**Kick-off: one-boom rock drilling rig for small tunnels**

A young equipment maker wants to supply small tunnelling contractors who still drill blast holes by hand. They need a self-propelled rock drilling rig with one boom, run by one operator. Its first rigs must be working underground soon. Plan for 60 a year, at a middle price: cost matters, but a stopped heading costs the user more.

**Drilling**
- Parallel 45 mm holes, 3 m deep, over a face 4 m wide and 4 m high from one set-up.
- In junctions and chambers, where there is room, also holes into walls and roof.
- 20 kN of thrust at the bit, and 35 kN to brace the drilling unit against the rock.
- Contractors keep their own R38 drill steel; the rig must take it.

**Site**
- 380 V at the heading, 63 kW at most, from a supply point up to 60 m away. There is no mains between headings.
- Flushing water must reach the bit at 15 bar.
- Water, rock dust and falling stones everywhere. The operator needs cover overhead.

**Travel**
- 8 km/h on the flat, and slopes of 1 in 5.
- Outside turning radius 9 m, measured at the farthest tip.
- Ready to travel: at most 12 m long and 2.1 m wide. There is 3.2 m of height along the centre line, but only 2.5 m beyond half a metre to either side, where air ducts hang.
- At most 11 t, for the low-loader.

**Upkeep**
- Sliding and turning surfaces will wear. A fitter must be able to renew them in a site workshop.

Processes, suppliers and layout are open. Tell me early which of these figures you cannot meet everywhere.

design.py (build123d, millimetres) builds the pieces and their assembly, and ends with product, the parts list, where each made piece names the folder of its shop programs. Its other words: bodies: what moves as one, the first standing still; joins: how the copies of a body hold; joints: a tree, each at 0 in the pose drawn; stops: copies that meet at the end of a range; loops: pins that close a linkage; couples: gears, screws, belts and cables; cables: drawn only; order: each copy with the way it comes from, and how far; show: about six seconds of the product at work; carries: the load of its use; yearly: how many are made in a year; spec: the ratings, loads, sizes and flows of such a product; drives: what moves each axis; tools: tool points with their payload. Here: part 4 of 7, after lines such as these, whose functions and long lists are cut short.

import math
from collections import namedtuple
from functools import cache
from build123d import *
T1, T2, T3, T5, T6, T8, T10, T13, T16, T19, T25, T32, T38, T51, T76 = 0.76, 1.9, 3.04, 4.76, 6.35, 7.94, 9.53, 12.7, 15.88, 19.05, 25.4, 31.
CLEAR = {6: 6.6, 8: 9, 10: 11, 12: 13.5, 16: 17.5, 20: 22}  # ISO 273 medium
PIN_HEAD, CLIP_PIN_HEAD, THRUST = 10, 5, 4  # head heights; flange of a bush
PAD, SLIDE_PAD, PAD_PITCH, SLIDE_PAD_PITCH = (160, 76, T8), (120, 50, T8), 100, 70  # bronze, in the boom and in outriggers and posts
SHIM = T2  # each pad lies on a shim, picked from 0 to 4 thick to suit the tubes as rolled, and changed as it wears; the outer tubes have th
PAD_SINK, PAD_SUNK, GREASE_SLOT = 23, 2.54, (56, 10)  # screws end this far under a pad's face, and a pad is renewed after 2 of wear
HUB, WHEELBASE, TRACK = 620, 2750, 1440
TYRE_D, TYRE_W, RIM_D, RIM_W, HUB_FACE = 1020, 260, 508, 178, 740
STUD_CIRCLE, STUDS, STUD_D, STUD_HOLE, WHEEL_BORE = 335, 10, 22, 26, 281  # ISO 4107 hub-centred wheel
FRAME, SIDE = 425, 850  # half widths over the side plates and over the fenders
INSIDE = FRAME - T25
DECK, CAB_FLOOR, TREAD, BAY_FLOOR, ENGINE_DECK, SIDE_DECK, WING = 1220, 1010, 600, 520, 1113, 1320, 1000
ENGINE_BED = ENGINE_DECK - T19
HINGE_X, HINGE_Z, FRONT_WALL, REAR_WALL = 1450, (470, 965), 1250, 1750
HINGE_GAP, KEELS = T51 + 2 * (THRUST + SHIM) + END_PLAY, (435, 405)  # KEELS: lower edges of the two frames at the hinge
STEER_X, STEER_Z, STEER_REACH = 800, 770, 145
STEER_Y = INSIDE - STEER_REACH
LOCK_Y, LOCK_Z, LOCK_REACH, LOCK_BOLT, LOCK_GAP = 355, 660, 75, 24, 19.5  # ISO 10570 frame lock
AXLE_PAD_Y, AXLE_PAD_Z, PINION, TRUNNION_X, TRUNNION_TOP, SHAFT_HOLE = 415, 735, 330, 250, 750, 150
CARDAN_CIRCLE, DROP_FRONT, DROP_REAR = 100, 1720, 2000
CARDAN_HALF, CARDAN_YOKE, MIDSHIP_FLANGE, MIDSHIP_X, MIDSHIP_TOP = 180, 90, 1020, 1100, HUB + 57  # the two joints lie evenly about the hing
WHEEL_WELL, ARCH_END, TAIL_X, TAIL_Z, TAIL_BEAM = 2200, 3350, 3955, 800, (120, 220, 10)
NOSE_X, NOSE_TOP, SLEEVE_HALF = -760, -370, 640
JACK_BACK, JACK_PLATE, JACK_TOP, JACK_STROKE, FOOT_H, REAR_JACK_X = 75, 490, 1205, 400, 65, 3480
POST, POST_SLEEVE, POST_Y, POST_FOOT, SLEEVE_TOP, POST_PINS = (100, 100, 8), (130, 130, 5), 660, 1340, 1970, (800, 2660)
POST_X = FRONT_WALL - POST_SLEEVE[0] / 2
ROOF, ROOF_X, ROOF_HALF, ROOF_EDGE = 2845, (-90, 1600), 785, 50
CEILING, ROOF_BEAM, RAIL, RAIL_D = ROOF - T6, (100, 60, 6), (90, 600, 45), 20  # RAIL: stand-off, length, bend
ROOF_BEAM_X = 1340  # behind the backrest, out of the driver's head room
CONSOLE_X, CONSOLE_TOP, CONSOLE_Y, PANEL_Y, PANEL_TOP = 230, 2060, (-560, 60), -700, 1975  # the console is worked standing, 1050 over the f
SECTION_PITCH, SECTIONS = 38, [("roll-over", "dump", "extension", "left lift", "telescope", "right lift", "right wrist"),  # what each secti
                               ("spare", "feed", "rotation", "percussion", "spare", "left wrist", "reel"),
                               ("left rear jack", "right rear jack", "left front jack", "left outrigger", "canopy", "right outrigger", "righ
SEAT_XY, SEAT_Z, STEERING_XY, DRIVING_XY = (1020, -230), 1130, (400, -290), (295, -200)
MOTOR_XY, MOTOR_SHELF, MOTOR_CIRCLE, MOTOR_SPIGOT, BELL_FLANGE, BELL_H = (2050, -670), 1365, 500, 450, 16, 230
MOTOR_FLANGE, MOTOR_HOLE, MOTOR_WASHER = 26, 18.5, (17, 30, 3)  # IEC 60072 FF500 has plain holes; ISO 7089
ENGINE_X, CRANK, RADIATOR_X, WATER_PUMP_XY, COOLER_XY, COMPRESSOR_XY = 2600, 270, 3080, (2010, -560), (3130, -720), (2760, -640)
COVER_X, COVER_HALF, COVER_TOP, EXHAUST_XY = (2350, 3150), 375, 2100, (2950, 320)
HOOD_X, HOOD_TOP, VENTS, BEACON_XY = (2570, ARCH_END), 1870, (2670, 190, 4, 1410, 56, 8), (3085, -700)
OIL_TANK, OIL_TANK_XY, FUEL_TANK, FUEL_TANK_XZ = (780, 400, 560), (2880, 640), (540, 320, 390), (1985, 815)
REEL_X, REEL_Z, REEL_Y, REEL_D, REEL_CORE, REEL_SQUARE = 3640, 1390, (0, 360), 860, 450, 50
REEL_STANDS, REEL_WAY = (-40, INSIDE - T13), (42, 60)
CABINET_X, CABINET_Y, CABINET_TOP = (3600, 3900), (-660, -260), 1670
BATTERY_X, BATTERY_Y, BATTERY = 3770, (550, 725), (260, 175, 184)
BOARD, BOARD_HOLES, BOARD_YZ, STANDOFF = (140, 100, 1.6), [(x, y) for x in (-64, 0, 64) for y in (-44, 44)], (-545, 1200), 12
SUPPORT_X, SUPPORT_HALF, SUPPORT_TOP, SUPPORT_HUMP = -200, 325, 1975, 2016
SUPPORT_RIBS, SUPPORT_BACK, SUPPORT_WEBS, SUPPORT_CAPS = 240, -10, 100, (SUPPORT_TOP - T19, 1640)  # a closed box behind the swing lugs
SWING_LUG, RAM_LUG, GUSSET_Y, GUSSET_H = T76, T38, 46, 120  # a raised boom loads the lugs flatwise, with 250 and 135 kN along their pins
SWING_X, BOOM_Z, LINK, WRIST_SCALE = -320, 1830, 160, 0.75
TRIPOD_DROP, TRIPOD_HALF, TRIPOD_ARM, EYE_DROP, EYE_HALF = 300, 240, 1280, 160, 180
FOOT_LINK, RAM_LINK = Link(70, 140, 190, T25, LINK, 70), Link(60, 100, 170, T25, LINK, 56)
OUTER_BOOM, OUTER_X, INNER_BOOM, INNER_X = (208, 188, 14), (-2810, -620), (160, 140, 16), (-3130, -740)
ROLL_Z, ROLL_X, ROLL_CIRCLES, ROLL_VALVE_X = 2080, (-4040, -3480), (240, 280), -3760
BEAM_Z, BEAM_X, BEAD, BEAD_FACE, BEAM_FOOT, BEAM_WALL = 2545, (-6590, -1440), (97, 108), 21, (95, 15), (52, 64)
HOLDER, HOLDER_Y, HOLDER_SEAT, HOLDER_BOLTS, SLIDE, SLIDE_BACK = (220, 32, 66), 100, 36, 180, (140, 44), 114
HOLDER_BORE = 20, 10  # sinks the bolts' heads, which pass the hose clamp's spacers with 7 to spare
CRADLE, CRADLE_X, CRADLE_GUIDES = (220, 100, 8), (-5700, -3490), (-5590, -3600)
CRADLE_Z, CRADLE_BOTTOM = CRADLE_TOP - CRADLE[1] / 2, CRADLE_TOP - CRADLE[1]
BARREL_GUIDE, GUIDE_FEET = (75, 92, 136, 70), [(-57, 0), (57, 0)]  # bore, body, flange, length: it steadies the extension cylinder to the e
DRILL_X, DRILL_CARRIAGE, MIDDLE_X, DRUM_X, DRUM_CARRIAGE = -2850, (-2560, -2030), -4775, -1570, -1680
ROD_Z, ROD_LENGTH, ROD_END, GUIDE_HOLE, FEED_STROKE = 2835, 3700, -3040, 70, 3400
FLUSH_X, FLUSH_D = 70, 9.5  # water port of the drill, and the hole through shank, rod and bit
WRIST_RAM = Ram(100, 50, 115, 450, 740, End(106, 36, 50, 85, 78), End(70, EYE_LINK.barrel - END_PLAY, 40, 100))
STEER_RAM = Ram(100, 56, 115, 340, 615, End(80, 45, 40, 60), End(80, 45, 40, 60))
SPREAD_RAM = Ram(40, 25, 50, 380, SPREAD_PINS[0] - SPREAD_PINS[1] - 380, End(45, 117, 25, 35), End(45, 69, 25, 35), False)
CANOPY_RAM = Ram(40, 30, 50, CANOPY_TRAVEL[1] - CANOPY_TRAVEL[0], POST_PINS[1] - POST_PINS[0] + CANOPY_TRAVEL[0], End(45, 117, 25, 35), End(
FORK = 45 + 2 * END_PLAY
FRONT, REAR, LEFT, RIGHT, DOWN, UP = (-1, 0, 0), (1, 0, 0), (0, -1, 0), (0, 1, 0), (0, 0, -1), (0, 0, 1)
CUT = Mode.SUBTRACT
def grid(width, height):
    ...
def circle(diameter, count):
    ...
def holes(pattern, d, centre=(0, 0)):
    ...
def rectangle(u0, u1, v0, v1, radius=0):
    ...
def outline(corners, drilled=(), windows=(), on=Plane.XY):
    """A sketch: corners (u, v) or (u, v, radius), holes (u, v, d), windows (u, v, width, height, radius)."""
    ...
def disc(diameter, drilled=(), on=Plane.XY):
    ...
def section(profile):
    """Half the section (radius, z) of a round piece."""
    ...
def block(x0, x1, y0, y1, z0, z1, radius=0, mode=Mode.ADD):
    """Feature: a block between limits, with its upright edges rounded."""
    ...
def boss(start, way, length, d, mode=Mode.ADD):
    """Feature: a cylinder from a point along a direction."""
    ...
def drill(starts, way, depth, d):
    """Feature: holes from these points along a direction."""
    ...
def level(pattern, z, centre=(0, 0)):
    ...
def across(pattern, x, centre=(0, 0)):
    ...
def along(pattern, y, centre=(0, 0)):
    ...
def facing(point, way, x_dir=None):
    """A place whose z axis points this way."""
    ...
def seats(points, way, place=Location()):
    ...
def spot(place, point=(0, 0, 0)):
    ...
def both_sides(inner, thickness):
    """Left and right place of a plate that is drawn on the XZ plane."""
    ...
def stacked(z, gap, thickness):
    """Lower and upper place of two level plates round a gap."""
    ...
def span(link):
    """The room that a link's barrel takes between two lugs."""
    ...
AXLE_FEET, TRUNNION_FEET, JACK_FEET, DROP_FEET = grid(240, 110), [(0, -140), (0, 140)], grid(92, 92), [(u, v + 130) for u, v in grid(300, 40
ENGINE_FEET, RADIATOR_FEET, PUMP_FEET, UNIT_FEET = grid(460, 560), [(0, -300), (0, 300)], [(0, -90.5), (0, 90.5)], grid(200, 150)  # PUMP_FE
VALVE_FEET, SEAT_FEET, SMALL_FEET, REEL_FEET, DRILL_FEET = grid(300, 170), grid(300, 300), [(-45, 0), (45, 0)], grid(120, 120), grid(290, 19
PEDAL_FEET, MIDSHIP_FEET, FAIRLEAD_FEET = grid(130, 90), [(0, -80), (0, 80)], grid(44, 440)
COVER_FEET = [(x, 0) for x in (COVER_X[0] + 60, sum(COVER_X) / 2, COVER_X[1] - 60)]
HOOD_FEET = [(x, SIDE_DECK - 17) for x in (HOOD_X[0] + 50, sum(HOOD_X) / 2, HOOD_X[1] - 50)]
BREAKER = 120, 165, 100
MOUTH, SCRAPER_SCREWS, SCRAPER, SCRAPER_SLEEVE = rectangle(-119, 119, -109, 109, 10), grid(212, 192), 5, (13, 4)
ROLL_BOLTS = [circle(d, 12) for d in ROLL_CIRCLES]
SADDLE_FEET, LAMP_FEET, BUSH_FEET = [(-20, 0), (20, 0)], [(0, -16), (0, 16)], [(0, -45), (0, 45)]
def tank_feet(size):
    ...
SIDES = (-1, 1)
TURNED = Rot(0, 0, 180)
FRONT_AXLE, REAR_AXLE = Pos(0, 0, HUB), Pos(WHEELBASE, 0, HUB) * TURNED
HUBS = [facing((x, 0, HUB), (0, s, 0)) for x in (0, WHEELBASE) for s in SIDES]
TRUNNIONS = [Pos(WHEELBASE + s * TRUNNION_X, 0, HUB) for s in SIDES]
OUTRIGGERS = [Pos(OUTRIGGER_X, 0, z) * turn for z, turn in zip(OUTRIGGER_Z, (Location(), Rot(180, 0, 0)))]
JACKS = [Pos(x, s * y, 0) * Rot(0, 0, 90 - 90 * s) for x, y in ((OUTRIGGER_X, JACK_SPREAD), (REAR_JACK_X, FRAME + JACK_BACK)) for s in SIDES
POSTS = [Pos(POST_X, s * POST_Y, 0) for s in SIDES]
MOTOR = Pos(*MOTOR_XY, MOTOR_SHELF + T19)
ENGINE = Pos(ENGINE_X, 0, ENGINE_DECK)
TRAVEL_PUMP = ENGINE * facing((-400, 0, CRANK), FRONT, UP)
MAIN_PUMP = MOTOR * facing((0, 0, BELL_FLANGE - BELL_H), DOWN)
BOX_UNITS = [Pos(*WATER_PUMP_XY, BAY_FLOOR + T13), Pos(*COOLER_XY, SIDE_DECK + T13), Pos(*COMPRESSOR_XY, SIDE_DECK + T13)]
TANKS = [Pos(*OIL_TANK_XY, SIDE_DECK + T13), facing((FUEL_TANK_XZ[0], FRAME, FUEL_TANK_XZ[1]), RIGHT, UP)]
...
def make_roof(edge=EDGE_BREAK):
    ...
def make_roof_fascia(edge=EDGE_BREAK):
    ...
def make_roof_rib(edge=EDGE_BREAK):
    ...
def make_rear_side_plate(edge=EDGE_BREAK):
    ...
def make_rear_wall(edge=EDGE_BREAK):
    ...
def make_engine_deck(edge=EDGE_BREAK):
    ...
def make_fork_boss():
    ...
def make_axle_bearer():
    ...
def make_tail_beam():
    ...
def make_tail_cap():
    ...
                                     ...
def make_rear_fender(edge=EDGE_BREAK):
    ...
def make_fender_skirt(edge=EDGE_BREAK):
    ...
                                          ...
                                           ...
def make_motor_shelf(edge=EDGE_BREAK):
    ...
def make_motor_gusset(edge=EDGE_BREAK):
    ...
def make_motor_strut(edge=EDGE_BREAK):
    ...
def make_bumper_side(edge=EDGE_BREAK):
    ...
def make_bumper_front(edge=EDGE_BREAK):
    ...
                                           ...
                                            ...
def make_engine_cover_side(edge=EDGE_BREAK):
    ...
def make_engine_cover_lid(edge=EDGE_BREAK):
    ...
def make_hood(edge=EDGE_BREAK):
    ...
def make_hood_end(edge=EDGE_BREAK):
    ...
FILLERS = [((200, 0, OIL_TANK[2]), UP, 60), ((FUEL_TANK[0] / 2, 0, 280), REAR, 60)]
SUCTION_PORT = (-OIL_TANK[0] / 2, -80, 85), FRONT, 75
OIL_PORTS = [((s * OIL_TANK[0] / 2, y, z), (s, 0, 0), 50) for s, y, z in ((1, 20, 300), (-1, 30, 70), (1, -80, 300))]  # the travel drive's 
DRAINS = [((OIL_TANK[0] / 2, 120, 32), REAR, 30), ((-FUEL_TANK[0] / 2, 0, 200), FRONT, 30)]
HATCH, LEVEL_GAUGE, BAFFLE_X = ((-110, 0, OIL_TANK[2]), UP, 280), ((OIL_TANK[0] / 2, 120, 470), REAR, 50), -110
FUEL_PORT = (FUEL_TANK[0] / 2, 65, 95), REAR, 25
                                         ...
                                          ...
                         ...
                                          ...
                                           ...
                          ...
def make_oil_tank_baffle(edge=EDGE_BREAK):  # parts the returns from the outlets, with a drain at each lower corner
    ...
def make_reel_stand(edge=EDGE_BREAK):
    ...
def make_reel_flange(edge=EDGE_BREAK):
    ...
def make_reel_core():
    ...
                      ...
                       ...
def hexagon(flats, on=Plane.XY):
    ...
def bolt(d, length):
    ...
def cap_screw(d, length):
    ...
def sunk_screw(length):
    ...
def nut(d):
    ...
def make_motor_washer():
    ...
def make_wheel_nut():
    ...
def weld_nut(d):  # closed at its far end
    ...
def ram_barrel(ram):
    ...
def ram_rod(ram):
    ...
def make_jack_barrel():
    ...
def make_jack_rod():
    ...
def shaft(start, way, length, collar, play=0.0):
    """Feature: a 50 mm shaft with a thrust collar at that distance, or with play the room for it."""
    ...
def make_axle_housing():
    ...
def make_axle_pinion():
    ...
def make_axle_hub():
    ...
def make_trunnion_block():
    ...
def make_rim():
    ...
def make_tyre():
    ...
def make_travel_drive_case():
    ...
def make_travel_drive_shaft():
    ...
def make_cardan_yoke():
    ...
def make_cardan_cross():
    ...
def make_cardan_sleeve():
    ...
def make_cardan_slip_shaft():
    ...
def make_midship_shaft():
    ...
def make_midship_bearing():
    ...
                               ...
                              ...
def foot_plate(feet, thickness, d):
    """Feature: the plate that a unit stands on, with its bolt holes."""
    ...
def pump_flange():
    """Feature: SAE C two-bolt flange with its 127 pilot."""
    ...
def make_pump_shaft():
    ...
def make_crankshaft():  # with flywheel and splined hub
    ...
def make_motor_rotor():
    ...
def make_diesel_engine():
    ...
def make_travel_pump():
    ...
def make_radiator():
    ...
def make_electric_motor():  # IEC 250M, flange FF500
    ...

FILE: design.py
def make_bell_housing():
    bottom, register = BELL_FLANGE - BELL_H, (MOTOR_SPIGOT + 0.06) / 2
    with BuildPart() as part:
        revolve(section([(63.5, bottom), (150, bottom), (158, -90, 60), (218, -30), (218, 0), (275, 0), (275, BELL_FLANGE), (register, BELL_FLANGE), (register, BELL_FLANGE - 6), (200, BELL_FLANGE - 6), (200, -22), (142, -80), (136, bottom + 28), (63.5, bottom + 28)]), Axis.Z)
        drill(level(circle(MOTOR_CIRCLE, 8), 0), UP, BELL_FLANGE, CLEAR[16])
        drill(level(PUMP_FEET, bottom), UP, 28, 16)
    return part.part


def make_shaft_coupling():
    with BuildPart() as part:
        boss((0, 0, -180), UP, 130, 125)
        drill([(0, 0, BELL_FLANGE - 140)], UP, 80, 64.96)
        block(25, 37, -9, 9, BELL_FLANGE - 140, -50, mode=CUT)
        extrude(hexagon(30.1, Plane.XY.offset(-180)), 40, mode=CUT)
    return part.part


def make_drilling_pump():
    with BuildPart() as part:
        pump_flange()
        block(-105, 105, -100, 100, 80, 235, 35)
        block(-140, -100, -20, 80, 100, 220, 6)  # regulator
        boss((0, 0, 235), UP, 115, 150)  # rotation pump
        boss((40, 0, 160), RIGHT, 150, 90)
        boss((0, 0, 130), LEFT, 205, 90)  # suction elbow, bore 65
        shaft((0, 0, -10), UP, 182, 100, 0.1)
    return part.part


def make_water_pump():
    with BuildPart() as part:
        boss((-170, 0, 185), REAR, 250, 160)
        fillet(part.edges().filter_by(GeomType.CIRCLE).sort_by(Axis.X)[0], 30)
        block(-60, 60, -45, 45, 8, 130)
        foot_plate(UNIT_FEET, 8, 10)
        boss((80, 0, 185), REAR, 90, 130)
    return part.part


def make_oil_cooler():
    with BuildPart() as part:
        foot_plate(UNIT_FEET, 8, 10)
        block(-60, 60, -45, 45, 8, 90)
        block(-180, 180, -100, 20, 90, 490, 12)
        boss((100, 60, 190), UP, 320, 105)  # return filter
    return part.part


def make_compressor():
    with BuildPart() as part:
        foot_plate(UNIT_FEET, 8, 10)
        block(-60, 60, -45, 45, 8, 110)
        boss((-160, 0, 200), REAR, 320, 220)
        block(-130, 0, -60, 60, 280, 430, 15)
        boss((80, 0, 280), UP, 170, 100)  # oil-mist lubricator
        boss((80, 0, 450), UP, 75, 60)
    return part.part


def make_filler_neck():
    with BuildPart() as part:
        boss((0, 0, -T5), UP, 30, 59.6)
        boss((0, 0, 0), UP, 6, 76)
        boss((0, 0, 25), UP, 25, 84)
    return part.part


def tank_port(d, reach):
    with BuildPart() as part:
        boss((0, 0, 25), DOWN, 25 + reach, d - 0.4)
        boss((0, 0, 0), UP, 6, d + 14)
        drill([(0, 0, 25)], DOWN, 25 + reach, d - 10)
    return part.part


def tank_fitting(d, rim, height):
    """A weld-in socket with its cover, plug or glass."""
    with BuildPart() as part:
        boss((0, 0, -T5), UP, T5, d - 0.4)
        boss((0, 0, 0), UP, 6, d + rim)
        boss((0, 0, 6), UP, height - 6, d + rim / 2)
    return part.part


def make_cleaning_cover(): return tank_fitting(HATCH[2], 40, 22)
def make_level_gauge(): return tank_fitting(LEVEL_GAUGE[2], 14, 20)
def make_drain_plug(): return tank_fitting(DRAINS[0][2], 10, 22)


def make_fairlead():  # the trailing cable leaves between its rollers, clear of tail beam and flanges
    half = (REEL_Y[1] - REEL_Y[0]) / 2
    with BuildPart() as part:
        foot_plate(FAIRLEAD_FEET, 10, 10)
        for s in SIDES:
            block(-35, 35, *sorted((s * half, s * (half + 12))), 10, 170)
            boss((20, s * (half - 25), 66), UP, 62, 44)
            block(-5, 35, *sorted((s * (half - 45), s * half)), 122, 128)
        for z in (40, 150):
            boss((0, -half, z), RIGHT, 2 * half, 44)
    return part.part


def make_battery():
    with BuildPart() as part:
        block(-BATTERY[0] / 2, BATTERY[0] / 2, -BATTERY[1] / 2, BATTERY[1] / 2, 0, BATTERY[2], 8)
        for s in SIDES:
            boss((s * 100, 55, BATTERY[2]), UP, 18, 18)
    return part.part


def reel_unit(length):
    with BuildPart() as part:
        extrude(outline(rectangle(-80, 80, -80, 80, 15), holes(REEL_FEET, CLEAR[12])), 12)
        boss((0, 0, -T13), UP, length, 83.6)
        boss((0, 0, 12), UP, length - 12, 130)
        shaft((0, 0, -T13), UP, 110, 60, 0.1)
    return part.part


def make_reel_stub():
    with BuildPart() as part:
        shaft((0, 0, -20), UP, 110, 80 - T13)
        boss((0, 0, -15), DOWN, 24.4, 76)
        block(*[s * (REEL_SQUARE / 2 - 0.15) for s in SIDES * 2], -56, -39, 6)
    return part.part


def make_mains_cable():
    with BuildPart() as part:
        extrude(disc(REEL_D - 50, [(0, 0, REEL_CORE)]), REEL_Y[1] - REEL_Y[0] - 2 * T10)
    return part.part


# ---------------------------------------------------------------- bought: controls and lamps
def make_valve_bank():
    count = len(SECTIONS[0])
    with BuildPart() as part:
        foot_plate(VALVE_FEET, 12, 10)
        block(-count * SECTION_PITCH / 2, count * SECTION_PITCH / 2, -55, 55, 12, 95, 6)
        for k in range(count):
            x = SECTION_PITCH * (k - (count - 1) / 2)
            boss((x, -100, 60), RIGHT, 200, 34)  # solenoids
            for s in SIDES:
                extrude(hexagon(27, Plane((x, s * 26, 95))), 22)  # ports
    return part.part


def make_brake_block():
    with BuildPart() as part:
        foot_plate(UNIT_FEET, 8, 10)
        block(-80, 80, 10, 60, 8, 90, 6)
        for s in SIDES:
            boss((s * 42, 15, 52), LEFT, 100, 78)  # accumulators
    return part.part

def make_pedal():
    with BuildPart() as part:
        foot_plate(PEDAL_FEET, 8, 8)
        block(-40, 40, -32, 32, 8, 50, 8)
        extrude(outline([(90, 22, 3), (95, 30, 3), (-85, 140, 3), (-90, 132, 3), (-20, 89), (-20, 45), (52, 45)], on=Plane.XZ), 32, both=True)
    return part.part


def make_breaker_handle():
    with BuildPart() as part:
        block(-57, 57, -38, 38, 0, 6, 5)
        drill(level(SMALL_FEET, 0), UP, 6, CLEAR[6])
        boss((0, 0, 6), UP, 18, 66)
        block(-11, 11, -25, 75, 24, 48, 8)
        boss((0, 0, 0), DOWN, spot(BREAKER_HANDLE)[0] - spot(GEAR["breaker"], (0, 0, BREAKER[2]))[0], 10)  # shaft to the breaker
    return part.part


def panel_unit(width, height, depth):
    with BuildPart() as part:
        block(-max(width / 2, 57), max(width / 2, 57), -height / 2, height / 2, 0, 6, 5)
        block(-width / 2, width / 2, -height / 2, height / 2, 6, depth, 5)
        drill(level(SMALL_FEET, 0), UP, 6, CLEAR[6])
        drill(level(SMALL_FEET, 6), UP, depth, 16)
    return part.part


def make_joystick():
    with BuildPart() as part:
        foot_plate(SMALL_FEET, 6, 6)
        revolve(section([(0, 0), (30, 0), (28, 12), (8, 26), (8, 45), (17, 55), (17, 122, 10), (0, 122)]), Axis.Z)
    return part.part


def make_steering_unit():
    with BuildPart() as part:
        foot_plate(SMALL_FEET, 6, 6)
        block(-28, 28, -135, 28, 0, 22, 8)
        block(-28, 28, -135, -88, -190, 10, 8)
        boss((0, -120, -160), LEFT, 90, 44)
        with Locations(facing((0, -200, -160), LEFT)):
            Torus(155, 14)
            Box(310, 30, 10)
    return part.part


def make_beacon():
    with BuildPart() as part:
        foot_plate(SMALL_FEET, 6, 6)
        revolve(section([(0, 0), (14, 0), (14, 50), (46, 55), (46, 140, 38), (0, 140)]), Axis.Z)
    return part.part


def make_seat():
    with BuildPart() as part:
        foot_plate(SEAT_FEET, 10, 8)
        block(-120, 120, -120, 120, 10, 90, 20)
        extrude(outline([(-230, 90, 20), (240, 90, 30), (305, 900, 35), (220, 900, 35), (150, 190, 40), (-230, 200, 45)], on=Plane.XZ), 230, both=True)
    return part.part


def lens_seat(z):
    """Feature: the groove behind a lamp's rim."""
    drill([(-45, 0, z)], REAR, 8, 86)
    drill([(-42, 0, z)], REAR, 5, 92)


def make_work_lamp():
    with BuildPart() as part:
        block(-20, 20, -30, 30, -65, 0, 6)
        extrude(outline(rectangle(-85, 85, -232, -58, 14), on=Plane.YZ), 45, both=True)
        lens_seat(-145)
        drill(level(LAMP_FEET, 0), DOWN, 18, 8)
    return part.part


def make_spot_lamp():
    with BuildPart() as part:
        boss((-45, 0, -120), REAR, 90, 108)
        fillet(part.edges().filter_by(GeomType.CIRCLE).sort_by(Axis.X)[-1], 28)
        block(-12, 12, -26, 26, -80, 0, 6)
        lens_seat(-120)
        drill(level(LAMP_FEET, 0), DOWN, 18, 8)
    return part.part


def make_lens():
    with BuildPart() as part:
        revolve(section([(0, 0), (46, 0), (46, 5), (43, 5), (43, 9), (25, 16, 60), (0, 16)]), Axis.Z)
    return part.part


# ---------------------------------------------------------------- bought: roll actuator and rock drill
def make_roll_shaft():
    with BuildPart() as part:
        boss((0, 0, 0), FRONT, 36, 330)
        boss((0, 0, 0), FRONT, 540, 120)
        for x in (-70, -470):
            boss((x, 0, 0), FRONT, 40, 160)  # bearings
        drill(across(ROLL_BOLTS[1], 0), FRONT, 36, CLEAR[16])
    return part.part


def make_roll_housing():
    end, valve = ROLL_X[0] - ROLL_X[1], ROLL_VALVE_X - ROLL_X[1]
    with BuildPart() as part:
        revolve(outline([(-37, 0), (-37, 116), (-90, 116), (-115, 101.5), (end + 30, 101.5), (end + 30, 138), (end, 138), (end, 0)]), Axis.X)
        block(valve - 100, valve + 100, -40, 40, 70, 106, 8)
        drill([(0, 0, 0)], FRONT, 541, 120.1)
        drill([(x + 0.1, 0, 0) for x in (-70, -470)], FRONT, 40.2, 160.1)
        drill(across(ROLL_BOLTS[0], end), REAR, 30, CLEAR[16])
        drill(level(SMALL_FEET, 106, (valve, 0)), DOWN, 16, 8)
    return part.part


def make_roll_valve():
    with BuildPart() as part:
        block(-100, 100, -40, 40, 0, 58, 8)
        drill(level(SMALL_FEET, 0), UP, 58, CLEAR[8])
    return part.part


def make_rock_drill():
    base, middle = DRILL_SEAT - ROD_Z, DRILL_BOLT_X - DRILL_X
    with BuildPart() as part:
        revolve(outline([(0, 0), (0, 42), (20, 56), (130, 56), (130, 0)]), Axis.X)  # flushing head
        extrude(outline(rectangle(-82, 82, -100, 82, 45), on=Plane.YZ.offset(130)), 200)  # gear case
        extrude(outline(rectangle(-62, 62, base + 10, 52, 20), on=Plane.YZ.offset(330)), 430)  # percussion cylinder
        extrude(outline(rectangle(-72, 72, -100, 62, 30), on=Plane.YZ.offset(760)), 110)  # back head
        block(middle - 190, middle + 190, -118, 118, base, base + 24, 15)
        boss((330, 0, 44), REAR, 190, 88)  # rotation motor
        boss((middle, -118, -15), RIGHT, 236, 115)  # accumulators
        for y, z in grid(140, 70):
            boss((320, y, z - 5), REAR, 450, 20)  # side bolts
        drill(level(DRILL_FEET, base, (middle, 0)), UP, 24, CLEAR[16])
        drill([(0, 0, 0)], REAR, 250, 38.1)
        drill([(169.9, 0, 0)], REAR, 60.2, 52.1)
        drill([(FLUSH_X - 12, 0, 0)], REAR, 24, 56)  # water room round the shank
        drill([(FLUSH_X, -56, 0)], RIGHT, 40, 15)
    return part.part


def make_shank_adapter():  # 38 mm, R38, 435 long
    with BuildPart() as part:
        boss((ROD_END - DRILL_X, 0, 0), REAR, 435, 38)
        boss((170, 0, 0), REAR, 60, 52)
        drill([(ROD_END - DRILL_X, 0, 0)], REAR, DRILL_X - ROD_END + FLUSH_X + 8, FLUSH_D)
        drill([(FLUSH_X, -19, 0)], RIGHT, 19, FLUSH_D - 1)
    return part.part


def make_coupling_sleeve():
    with BuildPart() as part:
        extrude(disc(55, [(0, 0, 38)], Plane.YZ), 85, both=True)
    return part.part


def make_drill_rod():  # R38, hexagon 35, R32
    with BuildPart() as part:
        boss((0, 0, 0), FRONT, 100, 38)
        extrude(hexagon(35, Plane.YZ.offset(-100)), 180 - ROD_LENGTH)
        boss((-ROD_LENGTH, 0, 0), REAR, 80, 32)
        drill([(0, 0, 0)], FRONT, ROD_LENGTH, FLUSH_D)
    return part.part


def make_drill_bit():
    with BuildPart() as part:
        revolve(outline([(60, 16), (60, 20), (-30, 20), (-55, 22.5), (-66, 17), (-66, 0), (0, 0), (0, 16)]), Axis.X)
        with Locations(*across(circle(24, 5), -65)):
            Sphere(4.5)
        drill([(0, 0, 0)], FRONT, 66, FLUSH_D)
    return part.part


# ---------------------------------------------------------------- bought: grease nipple and stop button
GREASE_NIPPLE_D = 10  # thread, major diameter
GREASE_NIPPLE_DEEP = 5.5  # length of the thread
GREASE_NIPPLE_AF = 11  # hexagon, across flats
GREASE_NIPPLE_BODY = 3  # height of the hexagon
GREASE_NIPPLE_ANGLE = 0  # the head's lean from the thread's axis
GREASE_NIPPLE_Z = 3  # height at which the head's axis leaves the thread's
GREASE_NIPPLE_OUT = 0  # along the head's axis to its foot
GREASE_NIPPLE_HEAD = 6.5  # diameter of the head's bead, which the coupler grips


def make_grease_nipple_nipple():
    lean = math.radians(GREASE_NIPPLE_ANGLE)
    along = (math.sin(lean), 0, math.cos(lean))
    with BuildPart() as nipple:
        Cylinder(GREASE_NIPPLE_D / 2, GREASE_NIPPLE_DEEP, align=(Align.CENTER, Align.CENTER, Align.MAX))
        chamfer(nipple.edges().group_by(Axis.Z)[0], 0.6)
        with BuildSketch():
            RegularPolygon(GREASE_NIPPLE_AF / 2, 6, major_radius=False, rotation=30)  # a flat faces +x
        extrude(amount=GREASE_NIPPLE_BODY)
        with BuildSketch(Plane(origin=(0, 0, GREASE_NIPPLE_Z), x_dir=(along[2], 0, -along[0]), z_dir=(0, -1, 0))):  # half the head
            f = GREASE_NIPPLE_OUT
            Polygon((0, 0), (3, 0), (3, f), (2.45, f + 1.4), (2.45, f + 2.8), (GREASE_NIPPLE_HEAD / 2, f + 3.8), (GREASE_NIPPLE_HEAD / 2, f + 4.9), (1.6, f + 7.5), (0, f + 7.5), align=None)
        revolve(axis=Axis((0, 0, GREASE_NIPPLE_Z), along))
        with Locations(Plane(origin=(0, 0, GREASE_NIPPLE_Z), x_dir=(along[2], 0, -along[0]), z_dir=along).offset(GREASE_NIPPLE_OUT + 7.5)):
            Cylinder(1, 1, mode=Mode.SUBTRACT)
            with Locations((0, 0, -0.9)):
                Sphere(0.9)  # the ball that closes it
        with Locations((0, 0, -GREASE_NIPPLE_DEEP)):
            Cylinder(1.25, GREASE_NIPPLE_DEEP + GREASE_NIPPLE_Z, align=(Align.CENTER, Align.CENTER, Align.MIN), mode=Mode.SUBTRACT)
    return nipple.part


EMERGENCY_STOP_D = 22  # threaded body in the hole
EMERGENCY_STOP_COLLAR = 29.5  # collar diameter
EMERGENCY_STOP_COLLAR_H = 11  # collar height
EMERGENCY_STOP_HEAD = 40  # mushroom head diameter
EMERGENCY_STOP_HEAD_H = 19  # head height
EMERGENCY_STOP_RISE = 39  # head's top above the panel, without a key
EMERGENCY_STOP_TRAVEL = 5  # travel to the latch
EMERGENCY_STOP_KEY_D = 0  # lock barrel in the head, 0 for twist release
EMERGENCY_STOP_PANEL = 2  # panel thickness that it is drawn for
EMERGENCY_STOP_MAX_PANEL = 5  # thickest panel
EMERGENCY_STOP_NUT = 29  # fixing ring diameter
EMERGENCY_STOP_NUT_H = 6  # fixing ring height
EMERGENCY_STOP_DEEP = 47  # depth behind the panel's front, without solder tabs
EMERGENCY_STOP_BLOCK_W = 10  # width of one contact block
EMERGENCY_STOP_BLOCK_L = 38  # length of the contact blocks
EMERGENCY_STOP_BLOCKS = 2  # contact blocks side by side
EMERGENCY_STOP_SCREW = 5.5  # head of a terminal screw, turned from behind (0: solder tabs)
EMERGENCY_STOP_TERM_W = 0  # solder tab's width (0: screw terminals)
EMERGENCY_STOP_TERM_T = 0  # solder tab's thickness
EMERGENCY_STOP_TERM_L = 0  # solder tab's length


def make_emergency_stop_body():
    with BuildPart() as body:
        Cylinder(EMERGENCY_STOP_COLLAR / 2, EMERGENCY_STOP_COLLAR_H, align=(Align.CENTER, Align.CENTER, Align.MIN))
        fillet(body.edges().group_by(Axis.Z)[-1], 1.2)
        Cylinder(EMERGENCY_STOP_D / 2, EMERGENCY_STOP_MAX_PANEL + EMERGENCY_STOP_NUT_H + 2, rotation=(180, 0, 0), align=(Align.CENTER, Align.CENTER, Align.MIN))
        with Locations((0, 0, EMERGENCY_STOP_COLLAR_H)):
            Cylinder(0.41 * EMERGENCY_STOP_D + 0.15, 2 * EMERGENCY_STOP_TRAVEL + 2, mode=Mode.SUBTRACT)  # the head's stem slides here
    return body.part


def make_emergency_stop_head():
    with BuildPart() as head:
        with Locations((0, 0, EMERGENCY_STOP_RISE - EMERGENCY_STOP_HEAD_H / 2)):
            Cylinder(EMERGENCY_STOP_HEAD / 2, EMERGENCY_STOP_HEAD_H)
        fillet(head.edges().group_by(Axis.Z)[-1], 0.5 * EMERGENCY_STOP_HEAD_H)
        fillet(head.edges().group_by(Axis.Z)[0], 1.5)
        with Locations((0, 0, EMERGENCY_STOP_COLLAR_H - 0.8)):
            Cylinder(0.41 * EMERGENCY_STOP_D, EMERGENCY_STOP_RISE - EMERGENCY_STOP_COLLAR_H - 2, align=(Align.CENTER, Align.CENTER, Align.MIN))
        if EMERGENCY_STOP_KEY_D:
            with Locations((0, 0, EMERGENCY_STOP_RISE - 1)):
                Cylinder(EMERGENCY_STOP_KEY_D / 2, 5, align=(Align.CENTER, Align.CENTER, Align.MIN))
            with Locations((0, 0, EMERGENCY_STOP_RISE + 4)):
                Box(2, 0.55 * EMERGENCY_STOP_KEY_D, 6, mode=Mode.SUBTRACT)  # keyway
        else:
            with BuildSketch(Plane.XY.offset(EMERGENCY_STOP_RISE)):  # arrows that show the way to turn
                for a in (0, 120, 240):
                    SlotArc(CenterArc((0, 0), 0.19 * EMERGENCY_STOP_HEAD, a, 60), 0.035 * EMERGENCY_STOP_HEAD)
                    with Locations(Location((0.19 * EMERGENCY_STOP_HEAD * math.cos(math.radians(a)), 0.19 * EMERGENCY_STOP_HEAD * math.sin(math.radians(a)), 0), (0, 0, a + 30))):
                        RegularPolygon(0.07 * EMERGENCY_STOP_HEAD, 3)
            extrude(amount=-0.7, mode=Mode.SUBTRACT)
    return head.part


def make_emergency_stop_nut():
    with BuildPart() as nut:
        with Locations((0, 0, -EMERGENCY_STOP_PANEL - EMERGENCY_STOP_NUT_H / 2)):
            Cylinder(EMERGENCY_STOP_NUT / 2, EMERGENCY_STOP_NUT_H)
            with PolarLocations(EMERGENCY_STOP_NUT / 2, 12):
                Cylinder(0.05 * EMERGENCY_STOP_NUT, EMERGENCY_STOP_NUT_H, mode=Mode.SUBTRACT)
            Cylinder(EMERGENCY_STOP_D / 2, EMERGENCY_STOP_NUT_H, mode=Mode.SUBTRACT)
    return nut.part


def make_emergency_stop_contacts():
    top = -EMERGENCY_STOP_MAX_PANEL - EMERGENCY_STOP_NUT_H - 2
    with BuildPart() as contacts:
        with Locations((0, 0, top - 3)):
            Box(EMERGENCY_STOP_COLLAR, EMERGENCY_STOP_COLLAR, 6)  # coupling on the body's end
        fillet(contacts.edges().filter_by(Axis.Z), 2)
        with Locations((0, 0, (top - 6 - EMERGENCY_STOP_DEEP) / 2)):
            with GridLocations(EMERGENCY_STOP_BLOCK_W, 0, EMERGENCY_STOP_BLOCKS, 1):
                Box(EMERGENCY_STOP_BLOCK_W - 0.3, EMERGENCY_STOP_BLOCK_L, EMERGENCY_STOP_DEEP + top - 6)
        if EMERGENCY_STOP_SCREW:
            with GridLocations(EMERGENCY_STOP_BLOCK_W, EMERGENCY_STOP_BLOCK_L, EMERGENCY_STOP_BLOCKS, 2):
                with Locations((0, 0, 8 - EMERGENCY_STOP_DEEP)):
                    Box(4.5, 12, 4.5, mode=Mode.SUBTRACT)  # the wire goes in at the block's end
            with GridLocations(EMERGENCY_STOP_BLOCK_W, EMERGENCY_STOP_BLOCK_L - 10, EMERGENCY_STOP_BLOCKS, 2):
                with Locations((0, 0, -EMERGENCY_STOP_DEEP)):
                    Cylinder(EMERGENCY_STOP_SCREW / 2 + 0.5, 6, mode=Mode.SUBTRACT)
                with Locations((0, 0, 2.2 - EMERGENCY_STOP_DEEP)):
                    Cylinder(EMERGENCY_STOP_SCREW / 2, 2.4)  # terminal screw, sunk
                with Locations((0, 0, 1 - EMERGENCY_STOP_DEEP)):
                    Box(EMERGENCY_STOP_SCREW, 1, 1.6, mode=Mode.SUBTRACT)
        else:
            with Locations((0, 0, -EMERGENCY_STOP_DEEP - EMERGENCY_STOP_TERM_L / 2)):
                with GridLocations(EMERGENCY_STOP_BLOCK_W, EMERGENCY_STOP_BLOCK_L - 1.6 * EMERGENCY_STOP_TERM_W, EMERGENCY_STOP_BLOCKS, 2):
                    Box(EMERGENCY_STOP_TERM_W, EMERGENCY_STOP_TERM_T, EMERGENCY_STOP_TERM_L)
    return contacts.part

def each(piece, places):
    return [place * piece for place in places]


def on(place, *more):
    return [place * p for p in more]


if __name__ == "__main__":
    SUMMIT, DOORWAY = Pos(0, 0, BOOM_Z), Pos(CABINET_X[1], sum(CABINET_Y) / 2, (WING + CABINET_TOP) / 2)
    STEER_PLATES = stacked(STEER_Z, FORK, T19)
    PADDED = [place for places in SLIDE_PADS.values() for place in places]
    GUIDE = facing((CRADLE_X[0] - T16, 0, CRADLE_Z), FRONT)
    LOCKED = [Pos(p) * Pos(0, 0, LOCK_GAP / 2 + T16) for p in LOCK_BOLTS]
    FORKS = [Pos(HINGE_X, 0, 0) * p for z in HINGE_Z for p in stacked(z, HINGE_GAP, T25)]
    ROLL, DRILL = Pos(ROLL_X[1], 0, ROLL_Z), Pos(DRILL_X, 0, ROD_Z)
    ROD_GUIDES = [facing((BEAM_X[0] - T25, 0, ROD_Z), FRONT), facing((GUIDE_X + T25, 0, ROD_Z), REAR)]
    BUSHED = [b for p in ROD_GUIDES for b in seats(level(BUSH_FEET, 0), UP, p)] + seats(level(GUIDE_FEET, 0), UP, GUIDE)
    DROP = Pos(REAR_WALL + T19, 0, HUB)
    CARDAN_FACES = [(PINION + 10, REAR), (DROP_FRONT - 10, FRONT), (DROP_REAR + 10, REAR), (WHEELBASE - PINION - 10, FRONT), (MIDSHIP_FLANGE - 10, FRONT)]
    GUARDS = [ram.rod * Pos(WRIST_RAM.closed, 0, 0) for ram in TILT]
    SLIDE_BOLTS = [(s * HOLDER_BOLTS / 2, HOLDER_Y + HOLDER[1] / 2, HOLDER_SEAT - HOLDER[2] + HOLDER_BORE[1]) for s in SIDES]
    LENSES = [lamp * facing((-37, 0, z), FRONT) for lamp, z in zip(LAMPS, (-145, -145, -120, -120, -120))]
    BOARD_FEET = on(GEAR["board"], *[Pos(x, y, 0) for x, y in BOARD_HOLES])
    COVERS = [Pos(sum(COVER_X) / 2, 0, 0) * turn for turn in (TURNED, Location())]
    SEAT, CLAMP_FACE = Pos(*SEAT_XY, SEAT_Z), OUTER_X[0] - T13 - SCRAPER_SLEEVE[1] - T3
    GUSSETS = [Pos(link.position) * Rot(turn, 0, 0) * Pos(0, 0, span(RAM_LINK) / 2 + RAM_LUG) * side for link in RAM_LINKS for turn in (180, 0) for side in both_sides(GUSSET_Y, T19)]
    MOTOR_SEATS = seats(level(circle(MOTOR_CIRCLE, 8), BELL_FLANGE + MOTOR_FLANGE), UP, MOTOR)
    assembly = Compound(children=[
        # front frame
        *each(make_front_side_plate(), both_sides(INSIDE, T25)),  # Front side plate
        Pos(0, 0, DECK - T19) * make_front_deck(),  # Front deck-1
        Pos(0, 0, CAB_FLOOR - T10) * make_cab_floor(),  # Cab floor-1
        *each(make_floor_edge(), both_sides(POST_Y + POST_SLEEVE[1] / 2 - T6, T6)),  # Floor edge
        Pos(FRONT_WALL, 0, 0) * make_front_wall(),  # Front wall-1
        *each(make_axle_pad(), [Pos(0, s * AXLE_PAD_Y, AXLE_PAD_Z) for s in SIDES]),  # Axle pad
        *each(make_hinge_tongue(), [Pos(HINGE_X, 0, z - T51 / 2) * TURNED for z in HINGE_Z]),  # Hinge tongue
        *each(make_tongue_boss(), [Pos(HINGE_X, 0, z - T51 / 2) for z in HINGE_Z]),  # Tongue boss
        *each(make_hinge_bush(), [facing((HINGE_X, 0, z + s * T51 / 2), (0, 0, s)) for z in HINGE_Z for s in SIDES]),  # Hinge bush
        *each(make_hinge_shim(), [facing((HINGE_X, 0, z + s * (T51 / 2 + THRUST)), (0, 0, s)) for z in HINGE_Z for s in SIDES]),  # Hinge shim
        *each(make_steering_beam(), on(Pos(STEER_X, 0, 0), *STEER_PLATES)),  # Steering beam
        *each(make_steering_boss(), on(Pos(STEER_X, STEER_Y, 0), *STEER_PLATES)),  # Steering boss
        *each(make_steering_lug(), on(Pos(*STEER_PINS[1][:2], 0), *STEER_PLATES)),  # Steering lug
        *each(make_steering_stop(), on(Pos(HINGE_X, 0, HINGE_Z[1] - (T51 + T38) / 2), Rot(180, 0, 0), Location())),  # Steering stop
        Pos(MIDSHIP_X, 0, MIDSHIP_TOP) * make_bearing_bridge(),  # Bearing bridge-1
        Pos(0, 0, 0) * make_footwell(),  # Footwell-1
        *each(make_lock_lug(), [place * p for place in LOCK_LUGS for p in stacked(LOCK_Z, LOCK_GAP, T16)]),  # Lock lug
        Pos(LOCK_BOLTS[0]) * Pos(0, 0, -LOCK_GAP / 2) * make_lock_bar(),  # Lock bar-1
        *each(bolt(LOCK_BOLT, 80), LOCKED),  # Lock bolt
        *each(nut(LOCK_BOLT), [p * facing((0, 0, -LOCK_GAP - 2 * T16), DOWN) for p in LOCKED]),  # Lock nut
        *each(make_outrigger_sleeve(), OUTRIGGERS),  # Outrigger sleeve
        Pos(0, 0, 0) * make_nose_plate(),  # Nose plate-1
        *each(make_nose_cheek(), both_sides(SLEEVE_HALF - T6, T6)),  # Nose cheek
        Pos(0, 0, 0) * make_nose_guard(),  # Nose guard-1
        *each(make_nose_guard_rib(), both_sides(90, T10)),  # Nose guard rib
        *each(make_front_fender(), both_sides(FRAME, SIDE - FRAME)),  # Front fender
        *each(make_front_skirt(), both_sides(SIDE, T5)),  # Front skirt
        Pos(SUPPORT_X, 0, 0) * make_support_plate(),  # Support plate-1
        *each(make_support_rib(), both_sides(SUPPORT_RIBS, T38)),  # Support rib
        *each(make_support_cap(), [Pos(0, 0, z) for z in SUPPORT_CAPS]),  # Support cap
        *each(make_support_web(), both_sides(SUPPORT_WEBS, T19)),  # Support web
        Pos(SUPPORT_BACK - T13, 0, 0) * make_support_back(),  # Support back-1
        *each(make_bulkhead(), [Pos(x, 0, DECK - T19) for x in (SUPPORT_X, CONSOLE_X - T32)]),  # Bulkhead
        *each(make_swing_lug(), [Pos(SWING_X, 0, 0) * p for p in stacked(BOOM_Z, span(FOOT_LINK), SWING_LUG)]),  # Swing lug
        Pos(SUPPORT_X - T32, 0, BOOM_Z) * make_swing_lug_web(),  # Swing lug web-1
        *each(make_cylinder_lug(), [Pos(SWING_X, s * TRIPOD_HALF, 0) * p for s in SIDES for p in stacked(BOOM_Z - TRIPOD_DROP, span(RAM_LINK), RAM_LUG)]),  # Cylinder lug
        *each(make_lug_gusset(), GUSSETS),  # Lug gusset
        Pos(0, 640, 0) * make_tool_box(),  # Tool box-1
        *each(make_tool_box_end(), [Pos(0, 635, 0), Pos(0, 345 + T3, 0)]),  # Tool box end
        Pos(CONSOLE_X, 0, 0) * make_console_wall(),  # Console wall-1
        Pos(0, 0, 0) * make_console_top(),  # Console top-1
        Pos(0, PANEL_Y, 0) * make_side_panel(),  # Side panel-1
        Pos(0, PANEL_Y - T6, 0) * make_side_panel_rib(),  # Side panel rib-1
        Pos(*SEAT_XY, 0) * make_seat_stand(),  # Seat stand-1
        *each(make_post_sleeve(), POSTS),  # Post sleeve
        *each(make_grab_rail(), [Pos(POST_X, s * (POST_Y + POST_SLEEVE[1] / 2), 1600) * Rot(0, 0, 90 - 90 * s) for s in SIDES]),  # Grab rail
        # outriggers and jacks
        *each(make_outrigger_beam(), OUTRIGGERS),  # Outrigger beam
        *each(make_slide_shim(), PADDED),  # Slide shim
        *each(make_slide_pad(), [p * Pos(0, 0, SHIM) for p in PADDED]),  # Slide pad
        *each(sunk_screw(16), [b for p in PADDED for b in seats(level(SLIDE_PAD_FEET, SHIM + SLIDE_PAD[2] - PAD_SUNK), UP, p)]),  # Slide screw
        *each(make_jack_channel(), JACKS),  # Jack channel
        *each(make_jack_plate(), [p * Pos(0, 0, JACK_PLATE) for p in JACKS]),  # Jack plate
        *each(make_jack_cap(), [p * Pos(0, 0, JACK_TOP) for p in JACKS]),  # Jack cap
        *each(make_jack_barrel(), JACKS),  # Jack cylinder barrel
        *each(make_jack_rod(), JACKS),  # Jack cylinder rod
        *each(make_jack_foot(), JACKS),  # Jack foot
        *each(bolt(12, 40), [b for p in JACKS for b in seats(level(JACK_FEET, JACK_PLATE - 20), DOWN, p)]),  # Jack bolt
        *each(ram_barrel(SPREAD_RAM), [ram.barrel for ram in SPREAD]),  # Outrigger cylinder barrel
        *each(ram_rod(SPREAD_RAM), [ram.rod for ram in SPREAD]),  # Outrigger cylinder rod
        # canopy and controls
        *each(make_canopy_post(), POSTS),  # Canopy post
        Pos(ROOF_BEAM_X, 0, CEILING - ROOF_BEAM[1] / 2) * make_roof_beam(),  # Roof beam-1
        *each(make_roof_beam_stub(), [p * Pos(0, 0, CEILING - ROOF_BEAM[1] / 2) for p in POSTS]),  # Roof beam stub
        Pos(0, 0, 0) * make_roof(),  # Roof-1
        *each(make_roof_fascia(), [Pos(ROOF_X[0], 0, 0), Pos(ROOF_X[1] - T8, 0, 0)]),  # Roof fascia
        *each(make_roof_rib(), both_sides(POST_Y + POST[1] / 2, T13)),  # Roof rib
        *each(ram_barrel(CANOPY_RAM), [ram.barrel for ram in CANOPY]),  # Canopy cylinder barrel
        *each(ram_rod(CANOPY_RAM), [ram.rod for ram in CANOPY]),  # Canopy cylinder rod
        *each(make_work_lamp(), LAMPS[:2]),  # Work lamp
        *each(make_spot_lamp(), LAMPS[2:]),  # Spot lamp
        *each(make_lens(), LENSES[:2]),  # Work lamp lens
        *each(make_lens(), LENSES[2:]),  # Spot lamp lens
        *each(bolt(8, 20), [b for lamp in LAMPS for b in seats(level(LAMP_FEET, T6), UP, lamp)]),  # Lamp bolt, thread lock
        SEAT * make_seat(),  # Seat-1
        *each(bolt(8, 25), seats(level(SEAT_FEET, 10), UP, SEAT)),  # Seat bolt
        *each(make_valve_bank(), VALVES),  # Valve bank
        *each(bolt(10, 25), [b for p in VALVES for b in seats(level(VALVE_FEET, 12), UP, p)]),  # Valve bolt
        CONTROLS[0] * make_joystick(),  # Joystick-1
        CONTROLS[1] * panel_unit(150, 120, 18),  # Drilling keypad-1
        CONTROLS[2] * make_steering_unit(),  # Steering unit-1
        DRIVING_PANEL * panel_unit(150, 70, 24),  # Driving panel-1
        PEDALS[0] * make_pedal(),  # Brake pedal-1
        PEDALS[1] * make_pedal(),  # Travel pedal-1
        *each(bolt(8, 16), [b for p in PEDALS for b in seats(level(PEDAL_FEET, 8), UP, p)]),  # Pedal bolt, thread lock
        BRAKE_BLOCK * make_brake_block(),  # Brake block-1
        WATER_VALVE * panel_unit(64, 130, 80),  # Water valve-1
        THRUST_VALVE * panel_unit(120, 90, 80),  # Thrust valve-1
        ENCODER_MODULE * panel_unit(150, 110, 45),  # Encoder module-1
        GOVERNOR * panel_unit(150, 90, 45),  # Engine controller-1
        START_RELAY * panel_unit(60, 70, 55),  # Start relay-1
        PLATE_UNITS[0] * panel_unit(60, 110, 55),  # Gas sensor-1
        PLATE_UNITS[1] * panel_unit(70, 70, 50),  # Radio receiver-1
        PLATE_UNITS[2] * panel_unit(130, 70, 50),  # Junction box-1
        PLATE_UNITS[3] * panel_unit(70, 120, 80),  # Battery isolator-1
        BEACON * make_beacon(),  # Beacon-1
        GEAR["breaker"] * panel_unit(*BREAKER),  # Main breaker-1
        GEAR["starter"] * panel_unit(210, 170, 140),  # Motor starter-1
        GEAR["charger"] * panel_unit(130, 190, 90),  # Battery charger-1
        SAFETY_RELAY * panel_unit(45, 100, 110),  # Safety relay-1
        BREAKER_HANDLE * make_breaker_handle(),  # Breaker handle-1
        *each(cap_screw(6, 20), [b for p in SHEET_UNITS for b in seats(level(SMALL_FEET, 6), UP, p)]),  # Unit screw
        *each(cap_screw(6, 16), [b for p in (*PLATE_UNITS, WATER_VALVE, THRUST_VALVE, ENCODER_MODULE, GOVERNOR, START_RELAY) for b in seats(level(SMALL_FEET, 6), UP, p)]),  # Box screw
        *each(weld_nut(6), [p for places in NUTS_6.values() for p in places]),  # Weld nut 6
        *each(weld_nut(8), [p for places in NUTS_8.values() for p in places]),  # Weld nut 8

        *each(make_emergency_stop_body(), STOPS),  # Stop button body
        *each(make_emergency_stop_head(), STOPS),  # Stop button head
        *each(make_emergency_stop_nut(), [p * Pos(0, 0, EMERGENCY_STOP_PANEL - T5) for p in STOPS]),  # Stop button nut
        *each(make_emergency_stop_contacts(), STOPS),  # Stop button contacts
        # rear frame
        *each(make_rear_side_plate(), both_sides(INSIDE, T25)),  # Rear side plate
        Pos(REAR_WALL, 0, 0) * make_rear_wall(),  # Rear wall-1
        Pos(0, 0, ENGINE_BED) * make_engine_deck(),  # Engine deck-1
        *each(make_hinge_fork(), FORKS),  # Hinge fork
        *each(make_fork_boss(), FORKS),  # Fork boss
        *each(make_axle_bearer(), [p * Pos(0, 0, TRUNNION_TOP - HUB) for p in TRUNNIONS]),  # Axle bearer
        Pos(TAIL_X + 60, 0, TAIL_Z) * make_tail_beam(),  # Tail beam-1
        *each(make_tail_cap(), on(Pos(TAIL_X + 60, 0, TAIL_Z), *both_sides(SIDE, T6))),  # Tail cap
        Pos(0, 0, BAY_FLOOR) * make_bay_floor(),  # Bay floor-1
        *each(make_rear_fender(), both_sides(FRAME, SIDE - FRAME)),  # Rear fender
        *each(make_fender_skirt(), both_sides(SIDE, T5)),  # Fender skirt
        Pos(0, 0, SIDE_DECK) * make_left_side_deck(),  # Left side deck-1
        Pos(0, 0, SIDE_DECK) * make_right_side_deck(),  # Right side deck-1
        Pos(*MOTOR_XY, MOTOR_SHELF) * make_motor_shelf(),  # Motor shelf-1
        Pos(MOTOR_XY[0] - 280, 0, 0) * make_motor_gusset(),  # Motor gusset-1
        Pos(MOTOR_XY[0] + 280 - T16, 0, 0) * make_motor_strut(),  # Motor strut-1
        *each(make_bumper_side(), both_sides(SIDE - T13, T13)),  # Bumper side
        *each(make_bumper_front(), [Pos(3410, T13 - SIDE, 0), Pos(3410, SIDE - T13 - 240, 0)]),  # Bumper front
        Pos(0, 0, WING - T13) * make_left_bumper_top(),  # Left bumper top-1
        Pos(0, 0, WING - T13) * make_right_bumper_top(),  # Right bumper top-1
        *each(make_reel_stand(), [Pos(0, y + T13, 0) for y in REEL_STANDS]),  # Reel stand
        # running gear
        *each(make_axle_housing(), [FRONT_AXLE, REAR_AXLE]),  # Axle housing
        *each(make_axle_pinion(), [FRONT_AXLE, REAR_AXLE]),  # Axle pinion
        *each(make_axle_hub(), HUBS),  # Axle hub
        *each(make_rim(), HUBS),  # Wheel rim
        *each(make_tyre(), HUBS),  # Tyre
        *each(make_wheel_nut(), [b for p in HUBS for b in seats(level(circle(STUD_CIRCLE, STUDS), HUB_FACE + 12), UP, p)]),  # Wheel nut
        *each(bolt(20, 55), [b for s in SIDES for b in seats(level(AXLE_FEET, AXLE_PAD_Z - 30, (0, s * AXLE_PAD_Y)), DOWN)]),  # Axle bolt
        *each(make_trunnion_block(), TRUNNIONS),  # Trunnion block
        *each(bolt(20, 70), [b for p in TRUNNIONS for b in seats(level(TRUNNION_FEET, TRUNNION_TOP - HUB - 30), DOWN, p)]),  # Trunnion bolt
        DROP * make_travel_drive_case(),  # Travel motor-1
        DROP * make_travel_drive_shaft(),  # Travel motor shaft-1
        *each(bolt(16, 40), seats(across(DROP_FEET, 20), REAR, DROP)),  # Travel motor bolt
        CARDAN_JOINTS[0] * make_cardan_yoke(),  # Cardan yoke-1
        *each(make_cardan_cross(), CARDAN_JOINTS),  # Cardan cross
        CARDAN_JOINTS[0] * make_cardan_sleeve(),  # Cardan sleeve-1
        CARDAN_JOINTS[1] * make_cardan_slip_shaft(),  # Cardan slip shaft-1
        CARDAN_JOINTS[1] * make_midship_shaft(),  # Midship shaft-1
        Pos(MIDSHIP_X, 0, HUB) * make_midship_bearing(),  # Midship bearing-1
        *each(bolt(16, 35), seats(level(MIDSHIP_FEET, MIDSHIP_TOP - 20, (MIDSHIP_X, 0)), DOWN)),  # Midship bolt, thread lock
        Pos(PINION, 0, HUB) * make_front_cardan_shaft(),  # Front cardan shaft-1
        Pos(DROP_REAR, 0, HUB) * make_rear_cardan_shaft(),  # Rear cardan shaft-1
        *each(bolt(12, 25), [b for x, way in CARDAN_FACES for b in seats(across(circle(CARDAN_CIRCLE, 4), x, (0, HUB)), way)]),  # Cardan bolt
        STEER.barrel * ram_barrel(STEER_RAM),  # Steering cylinder barrel-1
        STEER.rod * ram_rod(STEER_RAM),  # Steering cylinder rod-1
        # power units and covers
        ENGINE * make_diesel_engine(),  # Diesel engine-1
        ENGINE * make_crankshaft(),  # Crankshaft-1
        *each(bolt(16, 40), seats(level(ENGINE_FEET, 20), UP, ENGINE)),  # Engine bolt
        TRAVEL_PUMP * make_travel_pump(),  # Travel pump-1
        TRAVEL_PUMP * make_pump_shaft(),  # Travel pump shaft-1
        Pos(RADIATOR_X, 0, ENGINE_DECK) * make_radiator(),  # Radiator-1
        *each(bolt(12, 25), seats(level(RADIATOR_FEET, ENGINE_DECK + 12, (RADIATOR_X, 0)), UP)),  # Radiator bolt
        MOTOR * make_electric_motor(),  # Electric motor-1
        MOTOR * make_motor_rotor(),  # Motor rotor-1
        MOTOR * make_bell_housing(),  # Bell housing-1
        MOTOR * make_shaft_coupling(),  # Shaft coupling-1
        MAIN_PUMP * make_drilling_pump(),  # Drilling pump-1
        MAIN_PUMP * make_pump_shaft(),  # Drilling pump shaft-1
        *each(bolt(16, 90), seats(level(circle(MOTOR_CIRCLE, 8), -T19), DOWN, MOTOR)),  # Motor bolt
        *each(make_motor_washer(), MOTOR_SEATS),  # Motor washer
        *each(nut(16), [p * Pos(0, 0, MOTOR_WASHER[2]) for p in MOTOR_SEATS]),  # Motor nut
        *each(bolt(16, 45), [b for p in (TRAVEL_PUMP, MAIN_PUMP) for b in seats(level(PUMP_FEET, 20), UP, p)]),  # Pump bolt
        BOX_UNITS[0] * make_water_pump(),  # Water pump-1
        BOX_UNITS[1] * make_oil_cooler(),  # Oil cooler-1
        BOX_UNITS[2] * make_compressor(),  # Compressor-1
        *each(bolt(10, 20), [b for p in (*BOX_UNITS, BRAKE_BLOCK) for b in seats(level(UNIT_FEET, 8), UP, p)]),  # Unit bolt
        *each(make_engine_cover_side(), COVERS),  # Engine cover side
        Pos(0, 0, 0) * make_engine_cover_lid(),  # Engine cover lid-1
        *each(bolt(8, 12), [b for s in SIDES for b in seats(level(COVER_FEET, ENGINE_DECK + T3, (0, s * (COVER_HALF + 28))), UP)]),  # Cover bolt, thread lock
        *each(bolt(6, 16), [b for s in SIDES for b in seats(along(COVER_FEET, s * (COVER_HALF + 2 * T3), (0, COVER_TOP - 35)), (0, s, 0))]),  # Lid screw, thread lock
        Pos(0, 0, 0) * make_hood(),  # Hood-1
        *each(make_hood_end(), [Pos(HOOD_X[0], 0, 0), Pos(HOOD_X[1] - T3, 0, 0)]),  # Hood end
        *each(bolt(8, 20), seats(along(HOOD_FEET, -SIDE - T5 - T3), LEFT)),  # Hood bolt, thread lock
        TANKS[0] * make_oil_tank_base(),  # Oil tank base-1
        TANKS[0] * make_oil_tank_shell(),  # Oil tank shell-1
        *each(make_oil_tank_end(), on(TANKS[0], *both_sides(OIL_TANK[1] / 2 - T5 - 6, T5))),  # Oil tank end
        TANKS[1] * make_fuel_tank_base(),  # Fuel tank base-1
        TANKS[1] * make_fuel_tank_shell(),  # Fuel tank shell-1
        *each(make_fuel_tank_end(), on(TANKS[1], *both_sides(FUEL_TANK[1] / 2 - T5 - 6, T5))),  # Fuel tank end
        *each(make_filler_neck(), [tank * facing(*filler[:2]) for tank, filler in zip(TANKS, FILLERS)]),  # Filler neck
        *each(tank_port(50, T5), [TANKS[0] * facing(*p[:2]) for p in OIL_PORTS]),  # Oil port
        TANKS[0] * facing(*SUCTION_PORT[:2]) * tank_port(SUCTION_PORT[2], T5),  # Suction port-1
        TANKS[0] * Pos(BAFFLE_X, 0, 0) * make_oil_tank_baffle(),  # Oil tank baffle-1
        TANKS[0] * facing(*HATCH[:2]) * make_cleaning_cover(),  # Cleaning cover-1
        TANKS[0] * facing(*LEVEL_GAUGE[:2]) * make_level_gauge(),  # Level gauge-1
        *each(make_drain_plug(), [tank * facing(*drain[:2]) for tank, drain in zip(TANKS, DRAINS)]),  # Drain plug
        TANKS[1] * facing(*FUEL_PORT[:2]) * tank_port(25, FUEL_TANK[0] - 25),  # Fuel pickup-1
        *each(bolt(12, 20), [b for tank, size in zip(TANKS, (OIL_TANK, FUEL_TANK)) for b in seats(level(tank_feet(size), T6), UP, tank)]),  # Tank bolt, thread lock
        # electric supply
        *each(make_reel_flange(), [facing((REEL_X, y, REEL_Z), RIGHT) for y in (REEL_Y[0], REEL_Y[1] - T10)]),  # Reel flange
        facing((REEL_X, REEL_Y[0] + T10, REEL_Z), RIGHT) * make_reel_core(),  # Reel core-1
        facing((REEL_X, REEL_Y[0] + T10, REEL_Z), RIGHT) * make_mains_cable(),  # Mains cable-1
        REEL_UNITS[0] * reel_unit(180),  # Reel motor-1
        REEL_UNITS[0] * make_reel_stub(),  # Reel motor shaft-1
        REEL_UNITS[1] * reel_unit(240),  # Slip ring-1
        REEL_UNITS[1] * make_reel_stub(),  # Slip ring rotor-1
        *each(bolt(12, 25), [b for p in REEL_UNITS for b in seats(level(REEL_FEET, 12), UP, p)]),  # Reel bolt
        FAIRLEAD * make_fairlead(),  # Fairlead-1
        *each(bolt(10, 20), seats(level(FAIRLEAD_FEET, 10), UP, FAIRLEAD)),  # Fairlead bolt, thread lock
